**Field robot for maize rows: product brief**

**Who and why**
- A university research group needs a small wheeled robot that drives itself between maize rows, finds weeds and sprays them.
- The group builds and repairs it itself. Sensors and boxes move between experiments, so rearranging them must need only hand tools and no new holes.

**Quantity and cost**
- One a year.
- Middle price: catalogue parts where they exist, and no money for tooling.

**Size and mass**
- At most 500 mm wide at any steering angle, 850 mm long and 600 mm high.
- At least 35 mm of ground clearance.
- At most 25 kg ready to run, so that two people can lift it over a row.

**Driving**
- Rows are 0.75 m apart. It must turn from one row into the next in a single sweep.
- It must be able to shift sideways in the row while still facing along it.
- 1.5 m/s on firm level ground; 0.5 m/s up 10 degrees in loose soil.
- One hour of work on a charge.

**Spraying**
- Payload 1.2 kg: the filled spray container, at 3 bar.
- Left and right rows are sprayed separately.

**Must take the group's own equipment**
- Laser scanner, 105 mm long, 102 mm wide, 152 mm high, 1.1 kg, with two M5 threads in each side, 48 mm apart. It needs a free view ahead, and its height must be adjustable over at least 50 mm, in steps of 25 mm or less.
- Mini-ITX computer board, 170 x 170 mm.

**Safety and environment**
- A stop button on the robot brings it from full speed to rest within 1 m on the level.
- Dry-weather use on soil, with dust, clods and drips of spray liquid. A leaking container must not drain onto the electrics.

# The design

**What the row and the headland ask for**

1. **Pull.** At the 25 kg limit, a 10 degree slope takes 25 × 9.81 × sin 10° = 43 N. I assume that loose soil resists with a fifth of the force on the ground, 48 N. The wheels must push with about 91 N.
2. **Turn.** Rows 0.75 m apart allow a turning radius of 375 mm.

**Turning inside 375 mm**

3. **Both axles steer.** With a 380 mm wheelbase and a mean lock of 30°, front steering alone gives 380 / tan 30° = 658 mm, far too wide. Steering both axles against each other gives 190 / tan 30° = 329 mm.
4. **Each axle has its own servo.** Steered the same way, the axles move the robot crabwise. The inner wheel locks at 34° and the outer at 26°, with stop pins at 36°. Exact geometry would ask about 20° of the outer wheel, so the tyres scrub at full lock.
5. **Servo torque.** I estimate 1.6 N m at a standstill and 2.2 N m with traction, against 2.5 N m running torque. A sprung saver gives at 4.5 N m, and a bridge supports the lever from above.

**One motor for four wheels**

6. **Layout.** Four wheel motors would each need about half the pull, 46 N × 0.075 m = 3.4 N m, because load shifts between wheels. They would also need four drivers, and cables that flex at the steering. I take one motor, a belt, a centre shaft and a propeller shaft to each axle. Axles steered equally run on equal radii, so the centre shaft needs no differential.
7. **Axle differentials.** In the tightest turn the outer wheels travel about twice as far as the inner ones (522 against 256 mm radius), so each axle gets a differential.
8. **Ratio.** A 27:36 belt and 13:43 bevel gears turn 2 N m at 400 rpm into 2 × 36/27 × 43/13 / 0.075 = 118 N at 0.7 m/s, before losses. At 1,000 rpm the robot does 1.8 m/s. A second pulley pair, in opposite order, would give a faster gear. At 1.8 × (36/27)² = 3.2 m/s the robot would need at least 0.6 × (3.2 / 1.8)² = 1.9 m to stop, so the centre shaft carries only one pulley. The motor keeps a second one, because it clamps the driving pulley.
9. **Belt pull.** The motor's shaft is 21 mm long, but the belt runs 32.5 mm from its face. A hollow pulley shaft therefore slides over it and runs in two 6803 bearings. Two strands at 90 N load the outer one with 180 × 26.5/14 = 341 N. The motor's shaft carries only torque.

**Hanging rigid axles under a box**

10. **No springs.** The steering unit already reaches within 8 mm of the box, so spring travel would raise the box and need longer-sliding propeller shafts. Foam-filled 150 mm tyres are the only springing.
11. **Bracing.** The box stands on two M8 threaded posts per axle, and their nuts level it. Four slanting links and a flat stay brace each axle. A tie rod at hub height joins the two, so that they share a knock.
12. **Axle.** Aluminium plates, 8 mm above and 6 mm below, hold the differential housing, outer bearings and kingpins. Dowels set both plates in line.

**A frame that changes with the experiment**

13. **Slotted 30 mm aluminium profile.** A folded sheet box would be lighter, but every moved sensor would need new holes. The frame is 500 × 320 × 210 mm, which takes the 170 mm computer board upright on a side panel. The tyres run partly under it, so the track stays at 315 mm.
14. **Scanner.** Two steel arms hold it ahead of the wheels. Holes every 20 mm in the front plate set its height, and holes every 24 mm in the arms its reach.
15. **Spray bottle.** Upright, bottle and cap would reach about 608 mm, over the limit, so it lies on the lid. Its strap passes under a glued cradle, so the lid needs no hole for it. Two valves feed a nozzle on each scanner arm, and an elbow turns its jet outward.

**Stopping**

16. The stop button drops a relay that cuts the motor's supply and puts an 8.2 ohm resistor across it, so the motor brakes.

**Making one**

- *Rails, posts and mast:* 6063 profile, sawn, then drilled and tapped where needed. End screws sit in the neighbour's slot and are tightened through 6 mm key holes.
- *Floors and lid:* 5052 aluminium, laser-cut and painted.
- *Left and right panels:* 3 mm ABS sheet, milled to outline.
- *Front plate, arms and stays:* laser-cut mild steel, zinc plated; arms and stays are bent.
- *Housings, knuckles, mounts and steering arms:* milled 6061, with inner corners that a cutter can reach.
- *Shafts:* turned C45, stepped so that bearings go on from the ends.
- *Rims, cradle and belt hood:* sintered PA12, since a mould makes no sense for four rims.
- *Bought:* motor, servos, gears, cardan joints, bearings, belt, ball joints, tyres, battery, valves and switchgear.

**Cables and hoses**

- A tied bundle passes the belt on the left, clear of its floor opening.
- The battery's plus passes a 15 A fuse and the main switch, then splits into a logic and a drive rail.
- Servo leads leave over the ends of the floors. Hoses of 10 mm run outside the frame to the nozzles.

**Assembly and service**

1. Build each axle on the bench, with its two cross rails and its servo unit.
2. Slide the motor rail, front axle and front cross rail between the lower rails; fit posts and floors.
3. Fit motor and centre shaft, then loop the belt on while the shaft's rear end is still free.
4. Slide in the rear axle and rear cross rail, fix the shaft, tension the belt and fit the tie rod.
5. Add belt hood, electrics, left panel, upper frame, scanner, switches, right panel, wheels and lid.

A servo unit slides out after four screws from below and one at its lever. At the front, the scanner's plate comes off first.

**Check against the brief**

- *Width:* met; 400 mm straight, under 460 mm at full lock, of 500 mm allowed.
- *Length:* met; 737 mm, about 740 mm with the rear wheels at lock, of 850 mm.
- *Height:* met; 518 of 600 mm.
- *Clearance:* not shown; 75 − 30 − 6 = 39 mm under the axles leaves only 4 mm over the 35 mm asked for the tyres to give under 61 N each, at 25 kg. To be measured loaded; if they give more, they need firmer foam.
- *Mass:* budgeted at 20 kg, but the parts come to about 23.0 kg, and 1.1 kg of spray liquid makes that 24.1 kg. Only 0.9 kg is left for cables, hoses and all that the model still lacks, so the robot may pass 25 kg. To be weighed, once what is missing has been drawn and added up; if it is too heavy, parts must get lighter, first the steel front plate of 0.7 kg.
- *Row change:* 329 mm by geometry; to be tested on soil, because of the scrub.
- *Sideways shift:* met, by steering both axles the same way; even 10° moves it tan 10° = 0.18 m sideways for each metre ahead.
- *Speed and slope:* 1.8 m/s and 118 N before losses; to be tested.
- *One hour:* 22.2 V × 8 Ah = 178 Wh. With 80 % usable and an estimated 120 W, that is 71 minutes; to be tested.
- *Payload:* met; 1.1 litres and the bottle make 1.2 kg, and the bottle is rated at 3 bar. Hoses and valves are to be tested at that pressure.
- *Separate spraying:* to be tested. Each side has its own valve and nozzle. Pointing straight ahead, 118 mm apart and close beside the scanner, the nozzles would miss the rows and wet it, so their elbows point outward. Each row then lies 375 − 79 = 296 mm beside its outlet. At 3 bar the jet leaves at up to √(2 × 300,000 / 1,000) = 24 m/s, which would cross that in 0.012 s; how well it covers the weeds is to be tested.
- *Scanner and computer:* met; nothing stands ahead of the scanner, which can move 60 mm down from its field setting (50 mm asked), in 20 mm steps (25 mm allowed). The 170 mm board has 177 mm between floor and lid.
- *Rearranging with hand tools:* met for what bolts to slots and hole rows, and for the servo regulator, servo hub and radio stick, which hook-and-loop tape holds because glue would tie them to one place; missed for the disk, relay and brake resistor, whose holes in the rear floor are fixed, for the battery, whose strap slots are fixed, for the supply diodes, line fuse and bottle cradle, which are glued, and for the boards, whose holes in the side panel are fixed. Disk, diodes and line fuse need the same tape, and relay, resistor, battery and cradle need seats on the profile's slots. The boards need carriers that bolt to the upper rail's inner slot, below which the side panel must then end. The boards stand only 13 and 15 mm apart, too close for two 9.5 mm screw heads side by side, so their layout and leads have to be worked out anew.
- *Stopping within 1 m:* estimated 0.6 m; to be tested.
- *Leaks:* missed. The lid is closed over boards and battery, and a foam strip under it seals the 1 mm slit that its notch for the mast leaves behind the front rail. Panels close the left and right sides, but front and rear are open. They must be closed too, with filtered vents for the computer and ways for cables and switches. The vents' size has to be worked out, and whether they carry off the computer's heat and the motor's is to be tested.
- *Cost:* not costed; the parts list has to be priced before release.

**Trade-offs I accept, but for the missing brake, the lifted wheel, the servos' reserve, the dust and the clods**

- There is no holding brake. Unpowered on a firm 10 degree slope the robot creeps, and must be chocked. After a stop it could roll into someone, so the motor needs a brake that shuts without current and holds 43 × 0.075 / (36/27 × 43/13) = 0.73 N m; it costs length and charge. Its place has to be worked out, because the relay and the motor's leads lie behind the motor. The model that follows still lacks this brake, the boards' carriers, the movable seats of the disk, relay, resistor, battery, bottle, diodes and line fuse, the belt's guard, the remedy for a lifted wheel, the closed front and rear, the seals at the floors' ends and in the straps' slots, and the left panel's filter, and each of them holds up its release.
- On rough ground a wheel can lift. Its axle then pulls little, and the other must drive. On the slope that asks 91 N of an axle that carries 25 × 9.81 × cos 10° / 2 = 121 N, more than loose soil is likely to grip. One axle must rock, or the differentials must lock; which of them fits has to be worked out.
- The steering servos have little torque in reserve: 0.3 N m, on an estimate. The load has to be measured on soil at full lock; above 2.5 N m, stronger servos are needed.
- The centre shaft's blocks bear on slot lips, so their screws take only 3 N m and need thread locker.
- Dust enters through the open front and rear, the gaps at the floors' ends, the four slots for the battery's straps and three small vent holes in the left panel. A hood keeps what comes up through the belt's opening from the electrics. Below it, belt and pulley run open, 79 mm above the ground, and need a guard against clods. The robot is for dry weather only. The brief asks for work in dust, and that is missed until foam fills the straps' slots, a filter covers the vent holes, and the gaps have seals round the servo leads too. How these let a lead out with its servo unit has to be worked out.

design.py (build123d, millimetres) builds the pieces and their assembly, and ends with product, the parts list, where each made piece names the folder of its shop programs. Its other words: bodies: what moves as one, the first standing still; joins: how the copies of a body hold; joints: a tree, each at 0 in the pose drawn; stops: copies that meet at the end of a range; loops: pins that close a linkage; couples: gears, screws, belts and cables; rolls: how it runs on the floor; cables: drawn only; order: each copy with the way it comes from, and how far; show: about six seconds of the product at work; along: threaded on before the wire is fixed; carries: the load of its use; yearly: how many are made in a year; spec: the ratings, loads, sizes and flows of such a product; drives: what moves each axis; tools: tool points with their payload. Part 1 of 5:

FILE: design.py
"""Four-wheel-driven, four-wheel-steered field robot for maize rows. The scanner end (-x) is the front."""

import math
from collections import defaultdict

from build123d import *


# ---------------------------------------------------------------- frame
PROFILE, PROFILE_R, CORE_D = 30, 2, 6.8  # 30 x 30 profile, slot 8, core for M8
SLOT_W, SLOT_LIP, SLOT_ROOM, SLOT_KNEE, SLOT_DEPTH, SLOT_FLOOR = 8.2, 2.2, 16.6, 5.3, 9.1, 9
VOID, VOID_AT = 4.4, 11.6
CORE_TAP, VALVE_TAP, KEY_D = 22, 10, 6  # tapped depths and the key hole for the core screws
BOX_L, BOX_W, BOX_H, BOX_Z = 500, 320, 210, 195
BOX_TOP = BOX_Z + BOX_H
END_X, SIDE_Y = (BOX_L - PROFILE) / 2, (BOX_W - PROFILE) / 2
LOW_Z, HIGH_Z = BOX_Z + PROFILE / 2, BOX_TOP - PROFILE / 2
CROSS_L, POST_L, HANGER_L, MAST_L = BOX_W - 2 * PROFILE, BOX_H - 2 * PROFILE, 105, 80
MID_X, WHEELBASE = -5, 380  # middle of the running gear
PIVOT_RAIL, HANGER_Y = 52, -37  # cross rails beside the belt, from the middle
GUSSET, GUSSET_WALL, GUSSET_HOLE, CAP_T = 28, 4, 17, 3
CLEAR = {2.5: 2.9, 3: 3.4, 4: 4.5, 5: 5.5, 6: 6.6, 8: 9}
PITCH = {2.5: 0.45, 3: 0.5, 4: 0.7, 5: 0.8, 6: 1, 8: 1.25, 10: 1.5}
LEAD_IN, SEAL_LEAD, TIGHT, K5, FIRM = 0.4, 0.8, 0.01, 0.006, 0.009  # chamfers at the mouth of a fit and of a seal's bore; interference of a bearing ring in N7, on k5 and on m5
DOWEL, DOWEL_IN, DOWEL_HOLE, PIN_FIT = (4, 12), 7, (8, 10), 0.02  # blind holes, reamed and drilled; a pin's hole is that much under or over size
EDGE_BREAK = 0.3  # on both sides of lid and floors, left to their programs; the smaller sheet pieces are tumbled
CORD, GROOVE_W, GROOVE_DEPTH = 1.5, 2, 1.2  # O-rings, squeezed 20 %

# ---------------------------------------------------------------- sheets
FLOOR_T, FLOOR_W, FLOOR_Z = 2.5, 316, BOX_Z + PROFILE
DECK_Z = FLOOR_Z + FLOOR_T
FLOOR_ENDS, FLOOR_SEAM, FLOOR_NOTCH, FLOOR_BOLT = (-215, 212), -54, (186, 129), 13
FLOOR_SCREW_Y, TAB_X, TAB_W = 100, 110, 20  # screws into the axle rails; tabs that hold the side panel's foot
PANEL_T, PANEL_L, PANEL_Z, PANEL_Y = 3, 490, (DECK_Z + 0.5, BOX_TOP - 2), -CROSS_L / 2
PANEL_SCREWS = [(x, z) for x in (-END_X, END_X) for z in (250, 355)]
PANEL_VENTS = [(206, z) for z in (272, 284, 296)]
RIGHT_SCREWS = [(x, z) for x in (-150, 150) for z in (LOW_Z, HIGH_Z)]  # the right panel lies outside the rails, clear of the battery
LID_T, LID_SCREW_X, LID_NOTCH = 1.5, 222, (-219, -48, 16)
LID_Z = BOX_TOP + LID_T
LID_SEAL = (6, 240, 9)  # foam strip behind the mast rail, under the slit at the lid's notch
PLATE_T, PLATE_W, PLATE_Z = 2, 180, (105, 355)
PLATE_RELIEF = (7, 16)  # the lower corners are cut back, for 6 mm to the outer tyre at full lock
PLATE_COLUMNS, PLATE_ROWS = (40, 70), range(130, 331, 20)
PLATE_BOLT = (-PLATE_COLUMNS[1], PLATE_ROWS[6])  # a bolt that stands proud of the plate on its nut
PLATE_X = -BOX_L / 2 - PLATE_T
ARM_T, ARM_H, ARM_L, ARM_Y, ARM_Z, ARM_FOOT, ARM_R = 2, 40, 168, 52, 200, 50, 2
ARM_HOLES, ARM_ROWS = [61 + 24 * k for k in range(5)], (-10, 10)  # from the front plate; from the arm's middle
SWITCH_T, SWITCH_W, SWITCH_H, SWITCH_Y, SWITCH_SCREWS = 2.5, 70, 200, -70, 26  # switch bracket, on the outside of the rear rails
STOP_Z, MAIN_Z, FUSE_Z, LOGIC_Z, STOP_D, MAIN_D, FUSE_D = 355, 305, 275, 248, 22.3, 12.2, 16.2
BRACKET_T, BRACKET_W, BRACKET_R, BRACKET_LEAN, BRACKET_Z = 2, 20, 2, 25, 436
BRACKET_LEG, BRACKET_NOSE, BRACKET_HOLES = 26, 44, (16, 30)

# ---------------------------------------------------------------- motor, belt and centre shaft
MOUNT_Z, MOUNT_X, MOTOR_SIDE, MOTOR_L, MOTOR_BELLS = 261, 15, 60, 118, (10, 14)
MOTOR_HOLES, MOTOR_PILOT, PILOT_H, TENSION = 47.14, 38.1, 2, 3  # NEMA 24 face; length of the tensioning slots
MOTOR_SHAFT, MOTOR_KEY, MOTOR_KEY_Z = (10, 21), (3, 14, 1.8, 1.4), 12  # its stock shaft; keys are DIN 6885 A: width, length, depth in shaft and in hub
FLANGE_SIDE, FLANGE_T, FLANGE_R, FLANGE_SUNK, FLANGE_NOSE = MOTOR_SIDE, 5, 5, 4.5, (34, 24)  # bearing flange between motor and mount; its nose from the motor's face
FLANGE_BEARINGS, FLANGE_LIP, SHAFT_COLLAR = (3.5, 17.5), 23, 19.5  # the pulley shaft's bearings, from the motor's face
MOTOR_X = MOUNT_X + FLANGE_T - FLANGE_SUNK
MOUNT_T, MOUNT_W, MOUNT_H, MOUNT_EAR, MOUNT_FEET = 12, 80, 73, (112, 10), 49.5
MOTOR_RAIL = MOUNT_X - MOUNT_T / 2  # takes the belt's pull off the floor sheet
HOOD_T, HOOD_X, HOOD_Y, HOOD_H, HOOD_FEET = 2, (-50.5, MOUNT_X - MOUNT_T), 38, 70, [(-25, -48), (-25, 48)]  # over the belt's opening and the motor's pulleys
BELT_PITCH, BELT_W, BELT_T, BELT_X, SMALL_TEETH, LARGE_TEETH = 5, 10, 1, -17, 27, 36  # belt 10 T5-460
BELT_L, BELT_STRETCH = 460, 0.5  # stretched to 90 N a strand, half the peak pull
PULLEY_W, PULLEY_L, PULLEY_BORE, PULLEY_HUB, SPARE_X, SHAFT_FLAT = 15, 21, 12, 30, -33.5, 5.2
CENTRE_KEY, PULLEY_KEY = [(4, length, 2.5, 1.8) for length in (18, 25)]  # the second lies under both of the motor's pulleys
PULLEY_RECESS, END_WASHER, END_TAP = (19, 8), (4.3, 15, 1.2), (11, 13.5)  # the outer motor pulley's counterbore, and the washer and thread that clamp it
CENTRE_Z, BLOCK_T, BLOCK_H, BLOCK_NOSE, BLOCK_SCREWS = 110, 15, 40, 20, 12
BELT_FREE = BELT_L + BELT_STRETCH - (SMALL_TEETH + LARGE_TEETH) * BELT_PITCH / 2  # what half of each pulley leaves for the strands
MOTOR_Z = CENTRE_Z + round(BELT_FREE / 2 - ((LARGE_TEETH - SMALL_TEETH) * BELT_PITCH / math.pi) ** 2 / (4 * BELT_FREE), 2)
BLOCK_L = -HANGER_Y - PROFILE / 2  # from the shaft to the hanger
BACKING_T = 6  # plate that bridges the hanger's slot under the screw heads

# ---------------------------------------------------------------- axle: x away from the robot's middle, origin on the axle
TYRE_D, TYRE_W, TRACK, TREAD, TREAD_COUNT = 150, 85, 315, 3, 18
AXLE_Z = TYRE_D / 2
RIM_D, RIM_SEAT, RIM_BORE, RIM_W, RIM_LIP, SPOKES = 97, 92, 88, 73, 2.5, 5
B608, B688, B6802, B6803, B6900 = (8, 22, 7, 12.5), (8, 16, 5, 10.6), (15, 24, 5, 17.9), (17, 26, 5, 19.9), (10, 22, 6, 13.8)  # all 2RS: bore, outside, width, inner ring
SEAT_RELIEF = (21, 1)  # under each 6802, so that only its outer ring meets the seat's floor
SEAL, SHIM_T = (10, 22, 4), 0.5  # lip seals: shaft, seat, width; shims as drawn, chosen to suit each axle
SHAFT_D, PIN_D, PIN_L = 8, 3, 16
YOKE_D, YOKE_L, YOKE_THROAT, YOKE_PIN, TRUNNION = 16, 20, 8.5, 14, 6  # cardan joints; the last three from the joint's centre
PROP_X, PROP_Z = 111, CENTRE_Z - AXLE_Z  # upper joint of the propeller shaft
DRIVE_MODULE, PINION_TEETH, CROWN_TEETH, DRIVE_FACE, DRIVE_SHIFT = 1.25, 13, 43, 8, 0.35
DIFF_MODULE, PLANET_TEETH, SIDE_TEETH, DIFF_FACE, DIFF_SHIFT, BACKLASH = 1, 12, 20, 4, 0.2, 0.14
CASE_D, CASE_BORE, CASE_IN, CASE_BACK, CASE_HUB, CROWN_BACK = 36, 27, 10, 14, 16, 13
CASE_PCD, CASE_TAP, CASE_FLATS, CROSS_PIN_D = 31.5, (8, 10), (15, 3.5), 4  # the planets' flats: width with their corners, corner radius
JOURNAL, THRUST_T, END_PLAY = (8.03, 10, 8), 0.3, 0.1  # half shaft bushes: bore as fitted, seat, length; thrust washers, and the gears' play on them
GEAR_HUB, GEAR_SEAT, OIL_WINDOW = (11.8, 11.5), (12, 12.2), 10  # a side gear's pilot and its recess: diameter, end from the axle's centre; oil holes in the case
HOUSING_H, HOUSING_BACK, HOUSING_FACE, HOUSING_Y, HOUSING_BORE, HOUSING_FLOOR = 60, 36, 39, (-29, 25), 56, -15
HOUSING_CHIN, HOUSING_SCREWS, COVER_SCREWS = (-44, -34), (25, 18), (31, 13)
HOUSING_DOWELS, DOWEL_SLOT = [(26, 0), (-14, -23)], 1  # the second stands in a slot of each plate, that much longer than wide
COVER_T, COVER_L, COVER_H, COVER_R, SHAFT_WAY = 4, 72, 58, 12, 16
CARTRIDGE_D, CARTRIDGE_FLANGE, CARTRIDGE_PCD, CARTRIDGE_Z = 28, 43, 36, (30, HOUSING_FACE + SHIM_T, 43.5, 56.5)
PINION_SPACER, PINION_SLEEVE = 8, 5  # 2.7 N m at the pinion load its inner bearing with 690 N, half its static rating
PINION_BEARINGS = (CARTRIDGE_Z[0], CARTRIDGE_Z[0] + B608[2] + PINION_SPACER)
PINION_YOKE = PINION_BEARINGS[1] + B608[2] + PINION_SLEEVE + YOKE_L  # lower joint of the propeller shaft
RISE = 2 * math.degrees(math.atan2(PROP_Z, PROP_X + PINION_YOKE))  # the pinion rises twice as steeply as the propeller shaft, so that both joints bend alike
UPPER_T, LOWER_T, PLATE_END_R = 8, 6, 11
UPPER_Z = HOUSING_H / 2 + UPPER_T
OUTER_Y, OUTER_T, OUTER_W, OUTER_SCREWS = 78, 12, 26, 8
KINGPIN_Y, KINGPIN_D, KINGPIN_IN, BUSH_D, BUSH_FLANGE = 120, 6, 10, 8, (12, 1)
KNUCKLE_X, KNUCKLE_Y, KNUCKLE_H, KNUCKLE_GAP, KNUCKLE_R = (-22, 14), (-10, 21, 44), 57.8, 36, 8  # from the kingpin
HUB_SPACER, KEEPER_Z, HUB_AF, HUB_L, HUB_PIN, RIM_WEB = 8, 14, 17, 14, 8, 6  # 17 mm wheel hexagon
HUB_SEAT = KNUCKLE_Y[2] - 2 * B6900[2] - HUB_SPACER
STUB_END, HALF_SHAFT_D, HALF_SHAFT_IN, HALF_SHAFT_FLAT = 79, 10, 4.5, (3, 6)  # two flats: from the axis, long
STEER_H, STEER_BALL, STEER_SCREWS = 25, (-80, -26), (33, 6.5)  # ball from the kingpin
STEER_OUTLINE = [(-22, 43), (-30, 43), (-30, 23), (-39, 4), (-42, -11), (-60, -19), (-87, -19), (-87, -33), (-58, -33),
                 (-34, -19), (-30.5, 1), (-22, 19)]
STEER_INNER, STEER_OUTER = 34, 26  # lock of the inner and the outer wheel; the track rod is then 28 degrees from dead centre
STEER_STOP, STOP_REACH = 36, 18  # the inner knuckle meets a pin in each plate, that far from its kingpin
BALL_D, BALL_NECK, BALL_UP, BALL_THREAD, SOCKET_L, SOCKET_IN = 8, 4, 9, 10.2, 22, 8  # DIN 71802 angle joints M5, which tilt 15 degrees
TRACK_ROD_D, TRACK_ROD_END = 8, 12
SERVO, SERVO_Z, SERVO_OUT, SERVO_HOLES, SERVO_LEG = (30, 66, 44), UPPER_Z + 1, 16, (9, 37.5), 30
HORN_D, HORN_T, HORN_HOLES, HORN_TAP, HORN_PILOT = 28, 12, 10, 6, 2  # the horn is a servo saver
LEVER_L, LEVER_W, LEVER_T, LEVER_ANGLE, DROP_L = 58, 14, 6, 12, 36
LEVER_Z = SERVO_Z + SERVO[2] + 1 + HORN_T
SERVO_FLANGE, BRIDGE_POST, BRIDGE_T, BRIDGE_RIM = 3, 35, 6, 5  # the bridge steadies the lever from above
PIVOT_DROP, PIVOT_Y, PIVOT_T, PIVOT_W, PIVOT_SCREWS = 18, 44, 14, 22, 6
PIVOT = (PIVOT_RAIL + (PROFILE + PIVOT_T) / 2 - WHEELBASE / 2, BOX_Z - PIVOT_DROP - AXLE_Z)  # between each pair of the links' upper balls
PIVOT_LEAN, SEAT_LEAN = 30, 20  # the upper and the lower studs lean square to their links, so that no joint tilts more than 10 degrees
INNER_BALL, OUTER_BALL, SLEEVE_AF, SLEEVE_L = (-32, 70), (5, 90), 8, 30
INNER_FACE, OUTER_FACE = (16, 1.5), (12, 2.1)  # spot faces for the lower studs: diameter, depth at the centre
RISER_AF, RISER_L, RISER_ROD, RISER_IN, DRAG_ROD = 10, 16, 16, 5.5, 65
POST_AT, POST_ROD, POST_END = (5, 59), 120, 18.5  # the box stands on two threaded posts an axle; only the tyres spring
STAY_T, STAY_W, STAY_R, STAY_X, STAY_Y, STAY_KNEE = 3, 20, 3, -28, 49, 8
STAY_TAB, STAY_HOLES, STAY_FOOT = 42, (17, 33), 26  # its tabs, from the web's outer face
TIE_X, TIE_RODS = -21, (90, 210)  # the tie rod from axle to axle, and its lengths before and behind the sleeve
UPPER_OUTLINE = [(32, 24), (22, 42), (20, 70), (13, 95), (PLATE_END_R, KINGPIN_Y), (-PLATE_END_R, KINGPIN_Y), (-13, 95), (-20, 84),
                 (-43, 79), (-43, 61), (-38, 52), (-38, 22), (-27, 12)]
LOWER_OUTLINE = [(32, 24), (15, 60), (13, 95), (PLATE_END_R, KINGPIN_Y), (-PLATE_END_R, KINGPIN_Y), (-13, 95), (-15, 60), (-32, 24)]

# ---------------------------------------------------------------- boards, sensors and sprayer
BOARD_T, STANDOFF_L = 1.6, 10
BOARD_Y = PANEL_Y + PANEL_T + STANDOFF_L
COMPUTER_AT, COMPUTER_HOLES = (62, 313), [(74.84, -78.65), (51.98, 78.83), (-80.1, -78.65), (-80.1, 78.83)]  # mini-ITX
SUPPLY_AT, SUPPLY_HOLES = (-58, 313), [(17, -77), (-17, 77)]
CONTROL_AT, CONTROL_SIZE = (-135, 301), (80, 94)
CONTROL_HOLES = [(x, z) for x in (-35, 35) for z in (-42, 42)]
CONTROL_PLUGS = {"supply": (23, -41), "stop": (7, -41), "motor": (-8.5, -41), "servos": (-22.5, -41), "computer": (35, -11.5),
                 "valve 1": (35, 27), "valve 2": (35, 9)}
SERIAL_AT, SERIAL_SCREWS = (149, 8, 331), 12.5  # the computer's D-sub socket: its face, its height over the board, its middle; 25 mm between the screws
DISK_AT, DISK, DISK_HOLES = (31, 93), (100, 70, 9.5), [(x, y) for x in (-40.6, 36) for y in (-30.85, 30.85)]  # 2.5 inch bay
BATTERY_AT, BATTERY, BATTERY_PAD, STRAP_W, STRAP_T, STRAP_Y = (-131, 48), (68, 165, 48), 3, 20, 1, 45
BATTERY_PLUG, BATTERY_SOCKET_Z, DIODES_AT, DIODES = (22, 14, 10), 29, (-122, 240), (44, 20, 10)
LOOM_D, LOOM_X, LOOM_Y, TIE_FOOT = 16, (-25, 32), -74, 2.5  # the bundle that passes the belt
RELAY_AT, REGULATOR_AT, RADIO_AT = (150, -70), (85, -62), (150, 96)
REGULATOR, HUB, HUB_AT, LINE_FUSE, LINE_FUSE_AT = (52, 26, 14), (36, 12, 10), (85, -40), (30, 14, 10), (78, 318)
RESISTOR, RESISTOR_Y, RESISTOR_HOLES, RESISTOR_TAB = (28, 62, 12), 37, 37, 2  # over the rear axle rail
COUPLING, COUPLING_AT, COUPLING_LEAN, SPARE_PLUG, SPARE_PLUG_AT = (52, 12, 34), (53, -50, 323), 40, (24, 8, 18), (72, 60, 245)  # plugs that hang in the harness
SCANNER_X, SCANNER_TOP, SCANNER, SCANNER_NOSE, SCANNER_AXIS = -352, 276, (105, 102, 152), 45, -52
SCANNER_WEDGE, SCANNER_BODY, SCANNER_SEAM, SCANNER_PORTS = (29, 7), 98, 82, (30, -28)
SCANNER_BAND, PORT_DROP, ETHERNET_PLUG = (76, 1.5), 14, (4, 18, 48)  # the step round its nose: from the top, proud; where the M12 plug's nut starts and ends, and its boot ends
BOTTLE_X, BOTTLE_D, BOTTLE_L, BOTTLE_WALL, BOTTLE_NECK, BAND_X, BAND_W, BAND_Y = -2, 106, 154, 2, 26, 85, 24, 32
CRADLE_X, CRADLE_W, CRADLE_T, BAND_WAY = (22, 118), 28, 4.5, 1.5  # the strap passes under the cradle, so that the lid has no opening
BOTTLE_Z = LID_Z + CRADLE_T + BOTTLE_D / 2
PUMP_AT, PUMP_ANGLE, PUMP_D, PUMP_L, PUMP_PORT = (-14, -26), 209, 18, 190, (15, 0, 18)
FORK_AT, FORK_ANGLE = (-128, 76), 132
VALVE_OUT, COIL_L, HOSE_D, HOSE_DROP, PEG_Y, PEG_D, PEG_L = 19, 28, 10, 11, 115, 8, 36
JET = (20, 11)  # the nozzle's outlet: outward from the hose's axis, and ahead of the tie


# ================================================================ features
def frame(origin, z, x=None):
    """A place at origin with its z and x along the given directions."""
    z = Vector(z).normalized()
    x = Vector(x) if x is not None else Vector(1, 0, 0) if abs(z.X) < 0.9 else Vector(0, 1, 0)
    return Location(Plane(origin, (x - z * x.dot(z)).normalized(), z))


def four(x, y):
    return [(i * x, j * y) for i in (-1, 1) for j in (-1, 1)]


def ring(pcd, count=4, start=45):
    return [(pcd / 2 * math.cos(a), pcd / 2 * math.sin(a)) for a in (math.radians(start + 360 * k / count) for k in range(count))]


def half_section(points):
    """The (r, z) points as a sketch to revolve about Z."""
    with BuildSketch(Plane.XZ) as section:
        Polygon(*points, align=None)
    return section.sketch


def rod(d, z0, z1, mode=Mode.ADD):
    with Locations((0, 0, (z0 + z1) / 2)):
        Cylinder(d / 2, abs(z1 - z0), mode=mode)


def slab(x, y, z, mode=Mode.ADD):
    """A block between the limits x, y and z."""
    with Locations(tuple((a + b) / 2 for a, b in (x, y, z))):
        Box(*(abs(b - a) for a, b in (x, y, z)), mode=mode)


def hexagon(across, z0, z1, mode=Mode.ADD):
    with BuildSketch(Plane.XY.offset(min(z0, z1))) as section:
        RegularPolygon(across / 2, 6, major_radius=False)
    extrude(section.sketch, abs(z1 - z0), mode=mode)


def holes(d, depth, *places, lead=0.0):
    """Holes that enter at each place and run along its -z, with a 90 degree lead-in or countersink."""
    with Locations(*places):
        rod(d, -depth, 0, Mode.SUBTRACT)
        if lead:
            Cone(d / 2, d / 2 + lead, lead, align=(Align.CENTER, Align.CENTER, Align.MAX), mode=Mode.SUBTRACT)


def cross_hole(d, z, way=(1, 0, 0)):
    with Locations(frame((0, 0, z), way)):
        rod(d, -40, 40, Mode.SUBTRACT)


def tapped(size, depths, *places):
    """Blind threads: (thread, drilled) deep."""
    holes(size, depths[0], *places)
    holes(tap_drill(size), depths[1], *places)


def dowel_holes(*places):
    holes(DOWEL[0] - PIN_FIT, DOWEL_HOLE[0], *places, lead=0.2)
    holes(DOWEL[0] - 0.2, DOWEL_HOLE[1], *places)


def o_ring_groove(d, z):
    """In a spigot for a bore of diameter d, centred on z."""
    r, w = d / 2, GROOVE_W / 2
    revolve(half_section([(r - GROOVE_DEPTH, z - w), (r, z - w), (r, z + w), (r - GROOVE_DEPTH, z + w)]), Axis.Z, mode=Mode.SUBTRACT)


def keyway(key, d, z):
    """In the -x side of a shaft of diameter d, centred on z."""
    width, length, sunk_by, _ = key
    with BuildSketch(Plane.YZ.offset(sunk_by - d / 2)) as slot:
        with Locations((0, z)):
            SlotOverall(length, width, rotation=90)
    extrude(slot.sketch, -width, mode=Mode.SUBTRACT)


def hub_keyway(key, d, z0, z1):
    """In the -x side of a bore of diameter d."""
    slab((-d / 2 - key[3], 0), (-key[0] / 2 - 0.01, key[0] / 2 + 0.01), (z0, z1), Mode.SUBTRACT)


def tap_drill(size):
    return round(size - PITCH[size] + 0.001, 2 if size < 3 else 1)


def countersink(size):
    """Mouth of the countersink for an ISO 10642 head."""
    return round(2.24 * size + 0.1, 1)


def sunk(size, depth, *places):
    holes(CLEAR[size], depth, *places, lead=(countersink(size) - CLEAR[size]) / 2)


def turned(points):
    with BuildPart() as piece:
        revolve(half_section(points), Axis.Z)
    return piece.part


def rounded(points, radius):
    """A polygon with its corners rounded: one radius, or one for each corner."""
    with BuildSketch() as outline:
        Polygon(*points, align=None)
        for corner, r in zip(points, radius if isinstance(radius, list) else [radius] * len(points)):
            if r:
                fillet(outline.vertices().sort_by_distance((*corner, 0))[0], r)
    return Sketch([f if f.normal_at().Z > 0 else -f for f in outline.faces()])


# ================================================================ profiles
def profile_section():
    h = PROFILE / 2
    side = [(h, SLOT_W / 2), (h - SLOT_LIP, SLOT_W / 2), (h - SLOT_LIP, SLOT_ROOM / 2), (h - SLOT_KNEE, SLOT_ROOM / 2), (h - SLOT_DEPTH, SLOT_FLOOR / 2)]
    with BuildSketch() as section:
        RectangleRounded(PROFILE, PROFILE, PROFILE_R)
        with PolarLocations(0, 4):
            Polygon(*side, *[(x, -y) for x, y in reversed(side)], align=None, mode=Mode.SUBTRACT)
        Circle(CORE_D / 2, mode=Mode.SUBTRACT)
        with Locations(*four(VOID_AT, VOID_AT)):
            RectangleRounded(VOID, VOID, 1, mode=Mode.SUBTRACT)
    return section.sketch


def profile(length, taps, drilled):
    """A bar along z, centred. taps: depth of the M8 thread at its low and high end; drilled: (d, "x" or "y", z) across it."""
    with BuildPart() as bar:
        extrude(profile_section(), length / 2, both=True)
        for end, depth in zip((-1, 1), taps):
            if depth:
                holes(8, depth, frame((0, 0, end * length / 2), (0, 0, end)))
        for d, across, z in drilled:
            way = Vector(across == "x", across == "y", 0)
            holes(d, PROFILE, frame(way * PROFILE / 2 + Vector(0, 0, z), way))
    return bar.part


AXLE_RAIL = WHEELBASE / 2 + POST_AT[0]
CORNER_KEYS = [(KEY_D, across, z) for across in "xy" for z in (-END_X, END_X)]
BARS = {  # length, tapped ends, cross holes
    "Lower rail": (BOX_L, (0, 0), CORNER_KEYS + [(KEY_D, "x", x) for x in [MOTOR_RAIL] + [MID_X + e * x for e in (-1, 1) for x in (PIVOT_RAIL, AXLE_RAIL)]]),
    "Upper rail": (BOX_L, (VALVE_TAP, 0), CORNER_KEYS),
    "Cross rail": (CROSS_L, (CORE_TAP, CORE_TAP), []),
    "Mast rail": (CROSS_L, (CORE_TAP, CORE_TAP), [(KEY_D, "x", 0)]),
    "Pivot rail": (CROSS_L, (CORE_TAP, CORE_TAP), [(KEY_D, "x", HANGER_Y)]),
    "Axle rail": (CROSS_L, (CORE_TAP, CORE_TAP), [(CLEAR[8], "x", side * POST_AT[1]) for side in (-1, 1)]),
    "Corner post": (POST_L, (CORE_TAP, CORE_TAP), []),
    "Hanger": (HANGER_L, (0, CORE_TAP), [(CLEAR[6], "y", CENTRE_Z + z - BOX_Z + HANGER_L / 2) for z in (-BLOCK_SCREWS, BLOCK_SCREWS)]),
    "Mast": (MAST_L, (CORE_TAP, 0), []),
}


def make_lower_rail():
    return profile(*BARS["Lower rail"])


def make_upper_rail():
    return profile(*BARS["Upper rail"])


def make_cross_rail():
    return profile(*BARS["Cross rail"])


def make_mast_rail():
    return profile(*BARS["Mast rail"])


def make_pivot_rail():
    return profile(*BARS["Pivot rail"])


def make_axle_rail():
    return profile(*BARS["Axle rail"])


def make_corner_post():
    return profile(*BARS["Corner post"])


def make_hanger():
    return profile(*BARS["Hanger"])


def make_mast():
    return profile(*BARS["Mast"])


# ================================================================ sheet pieces
def floor_outline(end):
    """The floor from the seam to the front (end -1) or rear (end 1), with its screw holes."""
    seam, far, (notch_x, notch_y) = FLOOR_SEAM + end * 0.5, FLOOR_ENDS[end > 0], FLOOR_NOTCH
    side = [(seam, FLOOR_W / 2), (end * notch_x, FLOOR_W / 2), (end * notch_x, notch_y), (far, notch_y)]
    with BuildSketch() as outline:
        add(rounded(side + [(x, -y) for x, y in reversed(side)], 2))
        with Locations(*[(FLOOR_SEAM + end * FLOOR_BOLT, y) for y in (-SIDE_Y, SIDE_Y)]):
            Circle(CLEAR[6] / 2, mode=Mode.SUBTRACT)
        with Locations(*[(MID_X + end * AXLE_RAIL, y) for y in (-FLOOR_SCREW_Y, FLOOR_SCREW_Y)]):
            Circle(CLEAR[5] / 2, mode=Mode.SUBTRACT)
        with Locations((end * TAB_X, PANEL_Y + PANEL_T / 2)):
            RectangleRounded(TAB_W + 3, PANEL_T + 0.8, 0.5, mode=Mode.SUBTRACT)
    return outline.sketch


def make_front_floor():
    with BuildPart() as floor:
        with BuildSketch():
            add(floor_outline(-1))
            with Locations(BATTERY_AT), Locations(*four(BATTERY[0] / 2 + 1.5, STRAP_Y)):  # strap slots
                RectangleRounded(4, STRAP_W + 4, 1.5, mode=Mode.SUBTRACT)
        extrude(amount=FLOOR_T)
    return floor.part


RESISTOR_SEATS = [(MID_X + AXLE_RAIL, RESISTOR_Y + y) for y in (-RESISTOR_HOLES, RESISTOR_HOLES)]
DISK_SEATS = [Pos(*DISK_AT) * frame((x, y, 0), (0, 0, -1)) for x, y in DISK_HOLES]  # sunk, so that the rear rails slide in under the floor


def rear_floor_outline():
    with BuildSketch() as outline:
        add(floor_outline(1))
        with Locations(((BELT_X + SPARE_X) / 2, 0)):  # wide enough to loop the belt over the motor's outer pulley
            RectangleRounded(BELT_X - SPARE_X + BELT_W + 8, 68, 4, mode=Mode.SUBTRACT)
        with Locations(*[(MOTOR_RAIL, y) for y in (-MOUNT_FEET, MOUNT_FEET)], RELAY_AT, *HOOD_FEET):
            Circle(CLEAR[5] / 2, mode=Mode.SUBTRACT)
        with Locations(*RESISTOR_SEATS):
            Circle(CLEAR[4] / 2, mode=Mode.SUBTRACT)
    return outline.sketch


def make_rear_floor():
    with BuildPart() as floor:
        extrude(rear_floor_outline(), FLOOR_T, dir=(0, 0, 1))
        sunk(3, FLOOR_T, *DISK_SEATS)
    return floor.part


BOARD_POSTS = [[(at[0] + x, at[1] + z) for x, z in spots] for at, spots in
               ((COMPUTER_AT, COMPUTER_HOLES), (SUPPLY_AT, SUPPLY_HOLES), (CONTROL_AT, CONTROL_HOLES))]
SUNK_POSTS = [(x, z) for board in BOARD_POSTS for x, z in board if z > BOX_TOP - PROFILE]  # their screws lie behind the upper rail


def make_side_panel():
    """Lies with the robot's x and z as its x and y."""
    notch_x, notch_z = END_X - PROFILE / 2 - 1, BOX_TOP - PROFILE - 1
    side = [(PANEL_L / 2, PANEL_Z[0]), (PANEL_L / 2, notch_z), (notch_x, notch_z), (notch_x, PANEL_Z[1])]
    with BuildPart() as panel:
        with BuildSketch():
            add(rounded(side + [(-x, z) for x, z in reversed(side)], 1.5))
            with Locations((-TAB_X, PANEL_Z[0]), (TAB_X, PANEL_Z[0])):
                RectangleRounded(TAB_W, 8, 1.5)
            with Locations(*PANEL_SCREWS):
                Circle(CLEAR[5] / 2, mode=Mode.SUBTRACT)
            with Locations(*PANEL_VENTS, *[spot for board in BOARD_POSTS for spot in board]):
                Circle(CLEAR[3] / 2, mode=Mode.SUBTRACT)
        extrude(amount=PANEL_T)
        sunk(3, PANEL_T, *[Pos(x, z, PANEL_T) for x, z in SUNK_POSTS])
    return panel.part


def make_right_panel():
    """Lies with the robot's x and z as its x and y."""
    with BuildPart() as panel:
        with BuildSketch():
            with Locations((0, BOX_Z + BOX_H / 2)):
                RectangleRounded(BOX_L - 4, BOX_H - 4, 2)
            with Locations(*RIGHT_SCREWS):
                Circle(CLEAR[5] / 2, mode=Mode.SUBTRACT)
        extrude(amount=PANEL_T)
    return panel.part


def make_lid():
    x, y, (notch_x, left, right) = BOX_L / 2 - 1, BOX_W / 2 - 2, LID_NOTCH
    with BuildPart() as lid:
        with BuildSketch():
            add(rounded([(x, -y), (x, y), (-x, y), (-x, right), (notch_x, right), (notch_x, left), (-x, left), (-x, -y)], 1.5))
            with Locations(*four(LID_SCREW_X, SIDE_Y)):
                Circle(CLEAR[4] / 2, mode=Mode.SUBTRACT)
        extrude(amount=LID_T)
    return lid.part


def make_front_plate():
    """Lies with the robot's y and z as its x and y. The rows of holes set the scanner's height."""
    edge = [(PLATE_W / 2 - PLATE_RELIEF[0], PLATE_Z[0]), (PLATE_W / 2, PLATE_Z[0] + PLATE_RELIEF[1]), (PLATE_W / 2, PLATE_Z[1])]
    with BuildPart() as plate:
        with BuildSketch():
            add(rounded(edge + [(-y, z) for y, z in reversed(edge)], 1.5))
            with Locations(*[(side * y, z) for side in (-1, 1) for y in PLATE_COLUMNS for z in PLATE_ROWS]):
                Circle(CLEAR[5] / 2, mode=Mode.SUBTRACT)
        extrude(amount=PLATE_T)
    return plate.part


def bent_section(leg, nose, t, r, angle):
    """A strip's side view: the leg lies on y = 0 and ends at x = 0, where the bend starts; the nose follows, turned up by angle."""
    with BuildSketch() as section:
        with BuildLine():
            Line((-leg, 0), (0, 0))
            outer = CenterArc((0, r + t), r + t, -90, angle)
            inner = CenterArc((0, r + t), r, -90, angle)
            Polyline(outer @ 1, outer @ 1 + (outer % 1) * nose, inner @ 1 + (inner % 1) * nose, inner @ 1)
            Polyline((0, t), (-leg, t), (-leg, 0))
        make_face()
    return section.sketch


def make_scanner_arm():
    """The arm lies flat along -x; its foot stands up at the end, with the plate's face at x = ARM_R + ARM_T."""
    face = ARM_R + ARM_T
    with BuildPart() as arm:
        extrude(Plane.XZ * bent_section(ARM_L - face, ARM_FOOT - face, ARM_T, ARM_R, 90), ARM_H / 2, both=True)
        holes(CLEAR[5], ARM_T, *[Pos(face - x, 0, ARM_T) for x in ARM_HOLES])
        holes(CLEAR[5], ARM_T, *[frame((face, y, ARM_Y + ARM_T - PLATE_COLUMNS[0]), (1, 0, 0)) for y in ARM_ROWS])
    return arm.part


SWITCH_HOLES = [(z - BOX_Z - BOX_H / 2, d) for z, d in ((STOP_Z, STOP_D), (MAIN_Z, MAIN_D), (FUSE_Z, FUSE_D), (LOGIC_Z, FUSE_D))]
SWITCH_SEATS = four((BOX_H - PROFILE) / 2, SWITCH_SCREWS)


def make_switch_bracket():
    """Lies across the rear rails, so that the stop button stands clear of the frame. Its x is the robot's z."""
    with BuildPart() as bracket:
        with BuildSketch():
            RectangleRounded(SWITCH_H, SWITCH_W, 4)
            with Locations(*SWITCH_SEATS):
                Circle(CLEAR[5] / 2, mode=Mode.SUBTRACT)
            for x, d in SWITCH_HOLES:
                with Locations((x, 0)):
                    Circle(d / 2, mode=Mode.SUBTRACT)
        extrude(amount=SWITCH_T)
    return bracket.part


# On the camera bracket's leaning leg: z is square to its upper face, x runs up the leg.
CAMERA_SEAT = Pos(0, 0, BRACKET_R + BRACKET_T) * Rot(0, -BRACKET_LEAN, 0) * Pos(BRACKET_HOLES[1], 0, -BRACKET_R)


def make_camera_bracket():
    with BuildPart() as bracket:
        extrude(Plane.XZ * bent_section(BRACKET_LEG, BRACKET_NOSE, BRACKET_T, BRACKET_R, BRACKET_LEAN), BRACKET_W / 2, both=True)
        holes(CLEAR[5], BRACKET_T, Pos(-BRACKET_HOLES[0], 0, BRACKET_T))
        holes(CLEAR[4], BRACKET_T, CAMERA_SEAT)
    return bracket.part


STAY_BEND = STAY_R + STAY_T
STAY_WEB = BOX_Z - AXLE_Z - UPPER_Z - 2 * STAY_BEND  # between its two bends


def stay_outline(hand):
    """The stay's flat web, from the upper bend on y = 0 down to the lower one."""
    foot = hand * (STAY_X - POST_AT[0])
    line = [(0, 0), (0, -STAY_KNEE), (foot, STAY_KNEE - STAY_WEB), (foot, -STAY_WEB)]
    return rounded([(x - STAY_W / 2, y) for x, y in line] + [(x + STAY_W / 2, y) for x, y in reversed(line)], [0, 6, 6, 0] * 2)


def stay(hand):
    """A brace from the axle rail down to the axle, with a tab at each end."""
    with BuildPart() as piece:
        extrude(stay_outline(hand), STAY_T, dir=(0, 0, 1))
        for end, tab, screws in ((Pos(), STAY_TAB, STAY_HOLES), (Pos(hand * (STAY_X - POST_AT[0]), -STAY_WEB) * Rot(0, 0, 180), STAY_FOOT, STAY_HOLES[:1])):
            extrude(end * (Plane.YZ * bent_section(1, tab - STAY_BEND, STAY_T, STAY_R, 90)), STAY_W / 2, both=True)
            holes(CLEAR[5], STAY_T, *[end * frame((0, STAY_BEND, z), (0, 1, 0)) for z in screws])
    return piece.part


def make_rear_stay():
    return stay(1)


def make_front_stay():
    return stay(-1)


def axle_outline(half):
    """An axle plate: half its corners, mirrored, with round ends about the kingpins."""
    corners = half + [(x, -y) for x, y in reversed(half)]
    with BuildSketch() as outline:
        add(rounded(corners, [0 if abs(y) == KINGPIN_Y else 6 for _, y in corners]))
        with Locations((0, -KINGPIN_Y), (0, KINGPIN_Y)):
            Circle(PLATE_END_R)
    return outline.sketch


AXLE_SCREWS = four(*HOUSING_SCREWS) + four(OUTER_SCREWS, OUTER_Y)
KINGPINS = [(0, -KINGPIN_Y), (0, KINGPIN_Y)]
POSTS = [(POST_AT[0], side * POST_AT[1]) for side in (-1, 1)]
STAY_TAPS = [(STAY_X, side * (STAY_Y - STAY_HOLES[0])) for side in (-1, 1)]
SERVO_SEATS = [frame((x, y, 0), (0, 0, -1)) for x, y in four(*SERVO_HOLES)]  # under the upper plate; a key reaches them through the lower one
STOP_PIN = Vector(-STOP_REACH, KNUCKLE_Y[0] - DOWEL[0] / 2).rotate(Axis.Z, STEER_STOP) + Vector(0, KINGPIN_Y)
STOP_PINS = [(STOP_PIN.X, side * STOP_PIN.Y) for side in (-1, 1)]


def axle_dowels(up):
    """Where housing and outer blocks locate the upper (1) or the lower (-1) plate, in that plate's coordinates."""
    return [(x, up * y) for x, y in HOUSING_DOWELS] + [(0, -OUTER_Y), (0, OUTER_Y)]


def locating_holes(up):
    """Diameter and places of an axle plate's reamed seats for its kingpin bushes and its dowels."""
    first, _, *outer = axle_dowels(up)
    return [(BUSH_D, KINGPINS), (DOWEL[0] + PIN_FIT, [first, *outer])]


def dowel_slot(up):
    """The centres of the slot's ends. It points at the housing's first dowel, which places the plate; the second only turns it, so their distance may scatter."""
    first, second = map(Vector, axle_dowels(up)[:2])
    return [second + (first - second).normalized() * side * DOWEL_SLOT / 2 for side in (-1, 1)]


def axle_plate_holes(t, up):
    sunk(4, t, *[Pos(x, y, t) for x, y in AXLE_SCREWS])
    for d, spots in (*locating_holes(up), (DOWEL[0] - PIN_FIT, STOP_PINS)):
        holes(d, t, *[Pos(x, y, t) for x, y in spots])
    with BuildSketch() as slot:
        SlotCenterPoint(axle_dowels(up)[1], dowel_slot(up)[1], DOWEL[0] + PIN_FIT)
    extrude(slot.sketch, t, dir=(0, 0, 1), mode=Mode.SUBTRACT)


def ball_seat(ball, face, side):
    """The middle of a leaning spot face in the upper plate."""
    return Pos(ball[0], side * ball[1], UPPER_T - face[1]) * Rot(0, SEAT_LEAN, 0)


BALL_SEATS = [(ball_seat(ball, face, side), face[0]) for ball, face in ((INNER_BALL, INNER_FACE), (OUTER_BALL, OUTER_FACE)) for side in (-1, 1)]


def make_upper_plate():
    with BuildPart() as plate:
        extrude(axle_outline(UPPER_OUTLINE), UPPER_T, dir=(0, 0, 1))
        axle_plate_holes(UPPER_T, 1)
        for d, spots in ((CLEAR[8], POSTS), (5, STAY_TAPS)):
            holes(d, UPPER_T, *[Pos(x, y, UPPER_T) for x, y in spots])
        sunk(4, UPPER_T, *SERVO_SEATS)
        for seat, d in BALL_SEATS:
            holes(d, UPPER_T, seat * Pos(0, 0, UPPER_T))
            holes(5, BALL_THREAD, seat)
    return plate.part


def make_lower_plate():
    with BuildPart() as plate:
        extrude(axle_outline(LOWER_OUTLINE), LOWER_T, dir=(0, 0, 1))
        axle_plate_holes(LOWER_T, -1)
        holes(KEY_D, LOWER_T, *SERVO_SEATS)
    return plate.part


def lever_outline():
    with BuildSketch() as outline:
        Circle(HORN_D / 2 + 1)
        with Locations((LEVER_L / 2, 0)):
            SlotCenterToCenter(LEVER_L, LEVER_W)
    return outline.sketch


def make_servo_lever():
    with BuildPart() as lever:
        extrude(lever_outline(), LEVER_T)
        holes(KINGPIN_D - PIN_FIT, LEVER_T, Pos(0, 0, LEVER_T))
        holes(CLEAR[3], LEVER_T, *[Pos(x, y, LEVER_T) for x, y in ring(2 * HORN_HOLES)])
        holes(CLEAR[5], LEVER_T, Pos(LEVER_L, 0, LEVER_T))
    return lever.part


def bridge_outline():
    with BuildSketch() as outline:
        RectangleRounded(*[2 * (at + BRIDGE_RIM) for at in SERVO_HOLES], BRIDGE_RIM)
    return outline.sketch


def make_servo_bridge():
    with BuildPart() as bridge:
        extrude(bridge_outline(), BRIDGE_T)
        holes(BUSH_D, BRIDGE_T, Pos(0, -SERVO_OUT, BRIDGE_T))
        sunk(4, BRIDGE_T, *[Pos(x, y, BRIDGE_T) for x, y in four(*SERVO_HOLES)])
    return bridge.part


def make_pinion_shim():
    """Its thickness sets the pinion's depth in the crown wheel."""
    with BuildPart() as shim:
        with BuildSketch():
            Circle(CARTRIDGE_FLANGE / 2)
            Circle(CARTRIDGE_D / 2 + 0.2, mode=Mode.SUBTRACT)
            with Locations(*ring(CARTRIDGE_PCD)):
                Circle(CLEAR[3] / 2, mode=Mode.SUBTRACT)
        extrude(amount=SHIM_T)
    return shim.part


def make_flange_ring():
    """Lies on the motor's pilot and keeps the pulley shaft's bearings in their flange."""
    with BuildPart() as keeper:
        with BuildSketch():
            Circle(B6803[1] / 2 - 0.15)
            Circle(FLANGE_LIP / 2 - 0.25, mode=Mode.SUBTRACT)
        extrude(amount=FLANGE_BEARINGS[0] - PILOT_H)
    return keeper.part


# ================================================================ milled pieces
MOUNT_AXIS, MOTOR_BOLTS = MOUNT_Z - DECK_Z, four(MOTOR_HOLES / 2, MOTOR_HOLES / 2)


def flange_room():
    """The mount's pocket, in which the flange slides to tension the belt."""
    with BuildSketch() as room:
        RectangleRounded(FLANGE_SIDE + 0.4, FLANGE_SIDE + 0.4 + TENSION, FLANGE_R)
    return room.sketch


def make_motor_mount():
    """Lies on its back, with the middle of the nose's slot at the origin and its foot toward -y."""
    ear, top, radii = MOUNT_EAR[1] - MOUNT_AXIS, MOUNT_H - MOUNT_AXIS, [1, 1, 4.5, 2]
    side = [(MOUNT_EAR[0] / 2, -MOUNT_AXIS), (MOUNT_EAR[0] / 2, ear), (MOUNT_W / 2, ear), (MOUNT_W / 2, top)]
    with BuildPart() as mount:
        with BuildSketch():
            add(rounded(side + [(-x, y) for x, y in reversed(side)], radii + radii[::-1]))
            SlotCenterToCenter(TENSION, FLANGE_NOSE[0] + 0.4, rotation=90, mode=Mode.SUBTRACT)
            with Locations(*MOTOR_BOLTS):
                SlotCenterToCenter(TENSION, CLEAR[5], rotation=90, mode=Mode.SUBTRACT)
        extrude(amount=-MOUNT_T)
        extrude(flange_room(), -FLANGE_SUNK, mode=Mode.SUBTRACT)
        holes(CLEAR[5], MOUNT_EAR[1], *[frame((x, -MOUNT_AXIS, -MOUNT_T / 2), (0, -1, 0)) for x in (-MOUNT_FEET, MOUNT_FEET)])
    return mount.part


FLANGE_SEAT, PILOT_SEAT = FLANGE_BEARINGS[1] + B6803[2] + END_PLAY, (MOTOR_PILOT + 0.03, PILOT_H + 0.2)


def make_motor_flange():
    """Centred on the NEMA 24 pilot, with the motor's face at z = 0. Its two bearings take the belt's pull, and the motor's shaft only torque."""
    mouth = frame((0, 0, 0), (0, 0, -1))
    with BuildPart() as flange:
        with BuildSketch():
            RectangleRounded(FLANGE_SIDE, FLANGE_SIDE, FLANGE_R)
            with Locations(*MOTOR_BOLTS):
                Circle(CLEAR[5] / 2, mode=Mode.SUBTRACT)
        extrude(amount=FLANGE_T)
        rod(FLANGE_NOSE[0], FLANGE_T, FLANGE_NOSE[1])
        chamfer(flange.edges().sort_by(Axis.Z)[-1], LEAD_IN)
        holes(*PILOT_SEAT, mouth, lead=LEAD_IN)
        holes(B6803[1], FLANGE_SEAT - PILOT_SEAT[1], mouth * Pos(0, 0, -PILOT_SEAT[1]), lead=LEAD_IN)
        holes(FLANGE_LIP, FLANGE_NOSE[1], mouth)
    return flange.part


BLOCK_WAY, BLOCK_TAP = 18, (11, 14)  # the threads end short of the bearing seat

def make_shaft_block():
    with BuildPart() as block:
        slab((-BLOCK_L, BLOCK_NOSE), (-BLOCK_H / 2, BLOCK_H / 2), (-BLOCK_T, 0))
        holes(B6900[1] - TIGHT, B6900[2], Pos(), lead=LEAD_IN)
        holes(BLOCK_WAY, BLOCK_T, Pos())
        tapped(6, BLOCK_TAP, *[frame((-BLOCK_L, y, -BLOCK_T / 2), (-1, 0, 0)) for y in (-BLOCK_SCREWS, BLOCK_SCREWS)])
    return block.part


def make_backing_plate():
    with BuildPart() as plate:
        with BuildSketch():
            RectangleRounded(PROFILE, BLOCK_H, PROFILE_R)
            with Locations((0, -BLOCK_SCREWS), (0, BLOCK_SCREWS)):
                Circle(CLEAR[6] / 2, mode=Mode.SUBTRACT)
        extrude(amount=BACKING_T)
    return plate.part


PIVOT_REACH = LOW_Z - BOX_Z + PIVOT_DROP  # from the ball studs up to the rail's slot
PIVOT_SHIFT = PIVOT_REACH * math.tan(math.radians(PIVOT_LEAN))  # the screws lie that far inboard of the studs
PIVOT_SEATS = [Rot(-PIVOT_LEAN, 0, 0) * frame((PIVOT_T / 2, y - PIVOT_SHIFT, PIVOT_REACH), (1, 0, 0)) for y in (-PIVOT_SCREWS, PIVOT_SCREWS)]


def make_pivot_block():
    """The ball studs enter along y through the origin; the screws run along x. As fitted it leans, with its screws and its top level."""
    top, slope = (PIVOT_REACH + 12) / math.cos(math.radians(PIVOT_LEAN)), PIVOT_W / 2 * math.tan(math.radians(PIVOT_LEAN))
    with BuildPart() as block:
        with BuildSketch(Plane.YZ):
            Polygon((-PIVOT_W / 2, -8), (PIVOT_W / 2, -8), (PIVOT_W / 2, top - slope), (-PIVOT_W / 2, top + slope), align=None)
        extrude(amount=PIVOT_T / 2, both=True)
        holes(CLEAR[5], PIVOT_T, *PIVOT_SEATS)
        cross_hole(5, 0, (0, 1, 0))
    return block.part


def housing_outline():
    """The housing seen along the axle: x as on the axle, y up. The pinion's face leans back by RISE."""
    h, (chin, toe), c, s = HOUSING_H / 2, HOUSING_CHIN, math.cos(math.radians(RISE)), math.sin(math.radians(RISE))
    return rounded([(HOUSING_BACK, -h), (HOUSING_BACK, h), ((h * s - HOUSING_FACE) / c, h), (chin, (HOUSING_FACE + chin * c) / s), (toe, -h)], 2)


HOUSING_TAP, COVER_TAP, CARTRIDGE_TAP = (9, 11.5), (7, 8.5), (7, 9)
NOSE_DEPTH, SEAT_FLOOR = 15, CASE_HUB + B6802[2]
HOUSING_NOSE = Rot(0, 0, -RISE) * frame((-HOUSING_FACE, 0, 0), (-1, 0, 0), (0, 0, 1))


def make_diff_housing():
    """Its z runs against the axle's y, so that the open side is at the bottom. Its M5 hole, like the cover's, takes the tie rod or the filler plug."""
    closed, mouth = -HOUSING_Y[0], -HOUSING_Y[1]
    inside = frame((0, 0, mouth), (0, 0, -1))
    with BuildPart() as housing:
        extrude(Plane.XY.offset(mouth) * housing_outline(), closed - mouth, dir=(0, 0, 1))
        holes(HOUSING_BORE, -HOUSING_FLOOR - mouth, inside, lead=SEAL_LEAD)
        holes(B6802[1], SEAT_FLOOR - mouth, inside)
        holes(*SEAT_RELIEF, inside * Pos(0, 0, mouth - SEAT_FLOOR))
        holes(SHAFT_WAY, closed - mouth, inside)
        holes(*SEAL[1:], Pos(0, 0, closed), lead=LEAD_IN)
        holes(5, closed + HOUSING_FLOOR, Pos(TIE_X, 0, closed))
        tapped(3, COVER_TAP, *[inside * Pos(x, y) for x, y in four(*COVER_SCREWS)])
        tapped(4, HOUSING_TAP, *[frame((x, up * HOUSING_H / 2, z), (0, up, 0)) for up in (-1, 1) for x, z in four(*HOUSING_SCREWS)])
        dowel_holes(*[frame((x, up * HOUSING_H / 2, -y), (0, up, 0)) for up in (-1, 1) for x, y in HOUSING_DOWELS])
        holes(CARTRIDGE_D, NOSE_DEPTH, HOUSING_NOSE, lead=SEAL_LEAD)
        tapped(3, CARTRIDGE_TAP, *[HOUSING_NOSE * Pos(x, y) for x, y in ring(CARTRIDGE_PCD)])
    return housing.part


COVER_SPIGOT, SPIGOT_D, COVER_GROOVE = HOUSING_Y[1] - CASE_HUB, HOUSING_BORE - 0.08, 3.5


def make_diff_cover():
    """The spigot stands on z = 0 and carries the crown wheel's bearing."""
    with BuildPart() as cover:
        with BuildSketch():
            RectangleRounded(COVER_L, COVER_H, COVER_R)
        extrude(amount=-COVER_T)
        rod(SPIGOT_D, 0, COVER_SPIGOT)
        chamfer(cover.edges().sort_by(Axis.Z)[-1], LEAD_IN)
        o_ring_groove(HOUSING_BORE, COVER_GROOVE)
        holes(B6802[1], SEAT_FLOOR - CASE_HUB, Pos(0, 0, COVER_SPIGOT), lead=LEAD_IN)
        holes(*SEAT_RELIEF, Pos(0, 0, HOUSING_Y[1] - SEAT_FLOOR))
        holes(SHAFT_WAY, COVER_SPIGOT + COVER_T, Pos(0, 0, COVER_SPIGOT))
        holes(*SEAL[1:], frame((0, 0, -COVER_T), (0, 0, -1)), lead=LEAD_IN)
        holes(5, COVER_SPIGOT + COVER_T, Pos(TIE_X, 0, COVER_SPIGOT))
        holes(CLEAR[3], COVER_T, *[Pos(x, y, 0) for x, y in four(*COVER_SCREWS)])
    return cover.part


OUTER_WAY, OUTER_SEAT = 13, B688[2] + 0.5


def make_outer_block():
    """The bearing's outer ring slides in its seat: the wheel's joint places the half shaft."""
    with BuildPart() as block:
        slab((-OUTER_W / 2, OUTER_W / 2), (-HOUSING_H / 2, HOUSING_H / 2), (-OUTER_T, 0))
        holes(B688[1], OUTER_SEAT, Pos(), lead=LEAD_IN)
        holes(OUTER_WAY, OUTER_T, Pos())
        for up in (-1, 1):
            end = frame((0, up * HOUSING_H / 2, -OUTER_T / 2), (0, up, 0))
            tapped(4, HOUSING_TAP, end * Pos(-OUTER_SCREWS, 0), end * Pos(OUTER_SCREWS, 0))
            dowel_holes(end)
    return block.part


def knuckle_outline():
    """The fork seen from the side: x along the stub axle from the kingpin, y up."""
    (tip, root, face), h, g = KNUCKLE_Y, KNUCKLE_H / 2, KNUCKLE_GAP / 2
    side = [(root, g), (tip, g), (tip, h), (face, h)]
    return rounded(side + [(x, -y) for x, y in reversed(side)], [KNUCKLE_R, 2, 2, 8, 8, 2, 2, KNUCKLE_R])


KNUCKLE_WAY, KEEPER_TAP, STEER_TAP = 18, (9, 11.5), (9.3, 11.5)


def make_knuckle():
    """The kingpin is the z axis and the stub axle runs along y."""
    mouth = frame((0, KNUCKLE_Y[2], 0), (0, 1, 0), (0, 0, 1))
    with BuildPart() as knuckle:
        extrude(Plane.YZ.offset(KNUCKLE_X[0]) * knuckle_outline(), KNUCKLE_X[1] - KNUCKLE_X[0], dir=(1, 0, 0))
        holes(B6900[1] - TIGHT, KNUCKLE_Y[2] - HUB_SEAT, mouth, lead=LEAD_IN)
        holes(KNUCKLE_WAY, KNUCKLE_Y[2], mouth)
        tapped(4, KEEPER_TAP, mouth * Pos(KEEPER_Z, 0), mouth * Pos(-KEEPER_Z, 0))
        holes(KINGPIN_D - PIN_FIT, KNUCKLE_H / 2, *[frame((0, 0, up * KNUCKLE_H / 2), (0, 0, up)) for up in (-1, 1)], lead=0.3)
        tapped(4, STEER_TAP, *[frame((KNUCKLE_X[0], STEER_SCREWS[0], up * STEER_SCREWS[1]), (-1, 0, 0)) for up in (-1, 1)])
    return knuckle.part


def steering_outline():
    return rounded(STEER_OUTLINE, [1, 1, 6, 6, 6, 6, 2, 2, 6, 6, 6, 1])


STEER_PAD = STEER_OUTLINE[0][0] - STEER_OUTLINE[1][0]


def make_steering_arm():
    """Cranked to pass inside the rim; its ball lies toward the robot's middle, for Ackermann steering."""
    with BuildPart() as arm:
        extrude(steering_outline(), STEER_H / 2, both=True)
        holes(5, STEER_H, Pos(*STEER_BALL, STEER_H / 2))
        sunk(4, STEER_PAD, *[frame((KNUCKLE_X[0] - STEER_PAD, STEER_SCREWS[0], up * STEER_SCREWS[1]), (-1, 0, 0)) for up in (-1, 1)])
    return arm.part


# ================================================================ turned pieces
def steps(*lengths, lead=LEAD_IN):
    """The outside of a stepped shaft from (d, from z, to z), with both ends chamfered."""
    points = [(d / 2, z) for d, z0, z1 in lengths for z in (z0, z1)]
    (r0, z0), (r1, z1) = points[0], points[-1]
    return [(r0 - lead, z0), (r0, z0 + lead), *points[1:-1], (r1, z1 - lead), (r1 - lead, z1)]


def solid_of(outside, bore=0.0):
    return half_section([(bore / 2, outside[0][1]), *outside, (bore / 2, outside[-1][1])])


CENTRE_SHOULDER, CENTRE_JOINT = PIVOT_RAIL - BLOCK_T / 2, WHEELBASE / 2 - PROP_X
CENTRE_END, CENTRE_STEP = CENTRE_JOINT - YOKE_THROAT - 0.5, CENTRE_JOINT - YOKE_L
CENTRE_STEPS = [(SHAFT_D, -CENTRE_END, -CENTRE_STEP), (B6900[0] + K5, -CENTRE_STEP, -CENTRE_SHOULDER), (PULLEY_BORE, -CENTRE_SHOULDER, CENTRE_SHOULDER),
                (B6900[0] + K5, CENTRE_SHOULDER, CENTRE_STEP), (SHAFT_D, CENTRE_STEP, CENTRE_END)]
GRUB_AT = PULLEY_L - PULLEY_W / 2 - 3  # from the middle of a pulley's teeth
CENTRE_FLAT, FLAT_L = BELT_X + GRUB_AT - MID_X, 8
KEY_X = BELT_X + (PULLEY_L - PULLEY_W) / 2  # the middle of the pulley with its hub


def make_centre_shaft():
    with BuildPart() as shaft:
        revolve(solid_of(steps(*CENTRE_STEPS)), Axis.Z)
        slab((SHAFT_FLAT, PULLEY_BORE), (-PULLEY_BORE, PULLEY_BORE), (CENTRE_FLAT - FLAT_L / 2, CENTRE_FLAT + FLAT_L / 2), Mode.SUBTRACT)
        keyway(CENTRE_KEY, PULLEY_BORE, KEY_X - MID_X)
        for end in (-1, 1):
            cross_hole(PIN_D, end * (CENTRE_JOINT - YOKE_PIN))
    return shaft.part


PULLEY_SHOULDER, PULLEY_END = MOTOR_X - BELT_X - PULLEY_W / 2, MOTOR_X - SPARE_X + PULLEY_L - PULLEY_W / 2 - PULLEY_RECESS[1]  # the pulleys are clamped between these
PULLEY_STEPS = [(B6803[0] + K5, FLANGE_BEARINGS[0] - 0.5, FLANGE_BEARINGS[0] + B6803[2]), (SHAFT_COLLAR, FLANGE_BEARINGS[0] + B6803[2], FLANGE_BEARINGS[1]),
                (B6803[0] + K5, FLANGE_BEARINGS[1], PULLEY_SHOULDER), (PULLEY_BORE, PULLEY_SHOULDER, PULLEY_END - 0.5)]
PULLEY_KEY_Z = (PULLEY_STEPS[-1][1] + PULLEY_STEPS[-1][2]) / 2
MOTOR_BORE = (MOTOR_SHAFT[0] + 0.04, 20)  # E8 on the motor's shaft, and its depth
BROACH_ROOM = (13.2, 19.5, 22.5)  # the groove in which the keyway ends: diameter, from, to
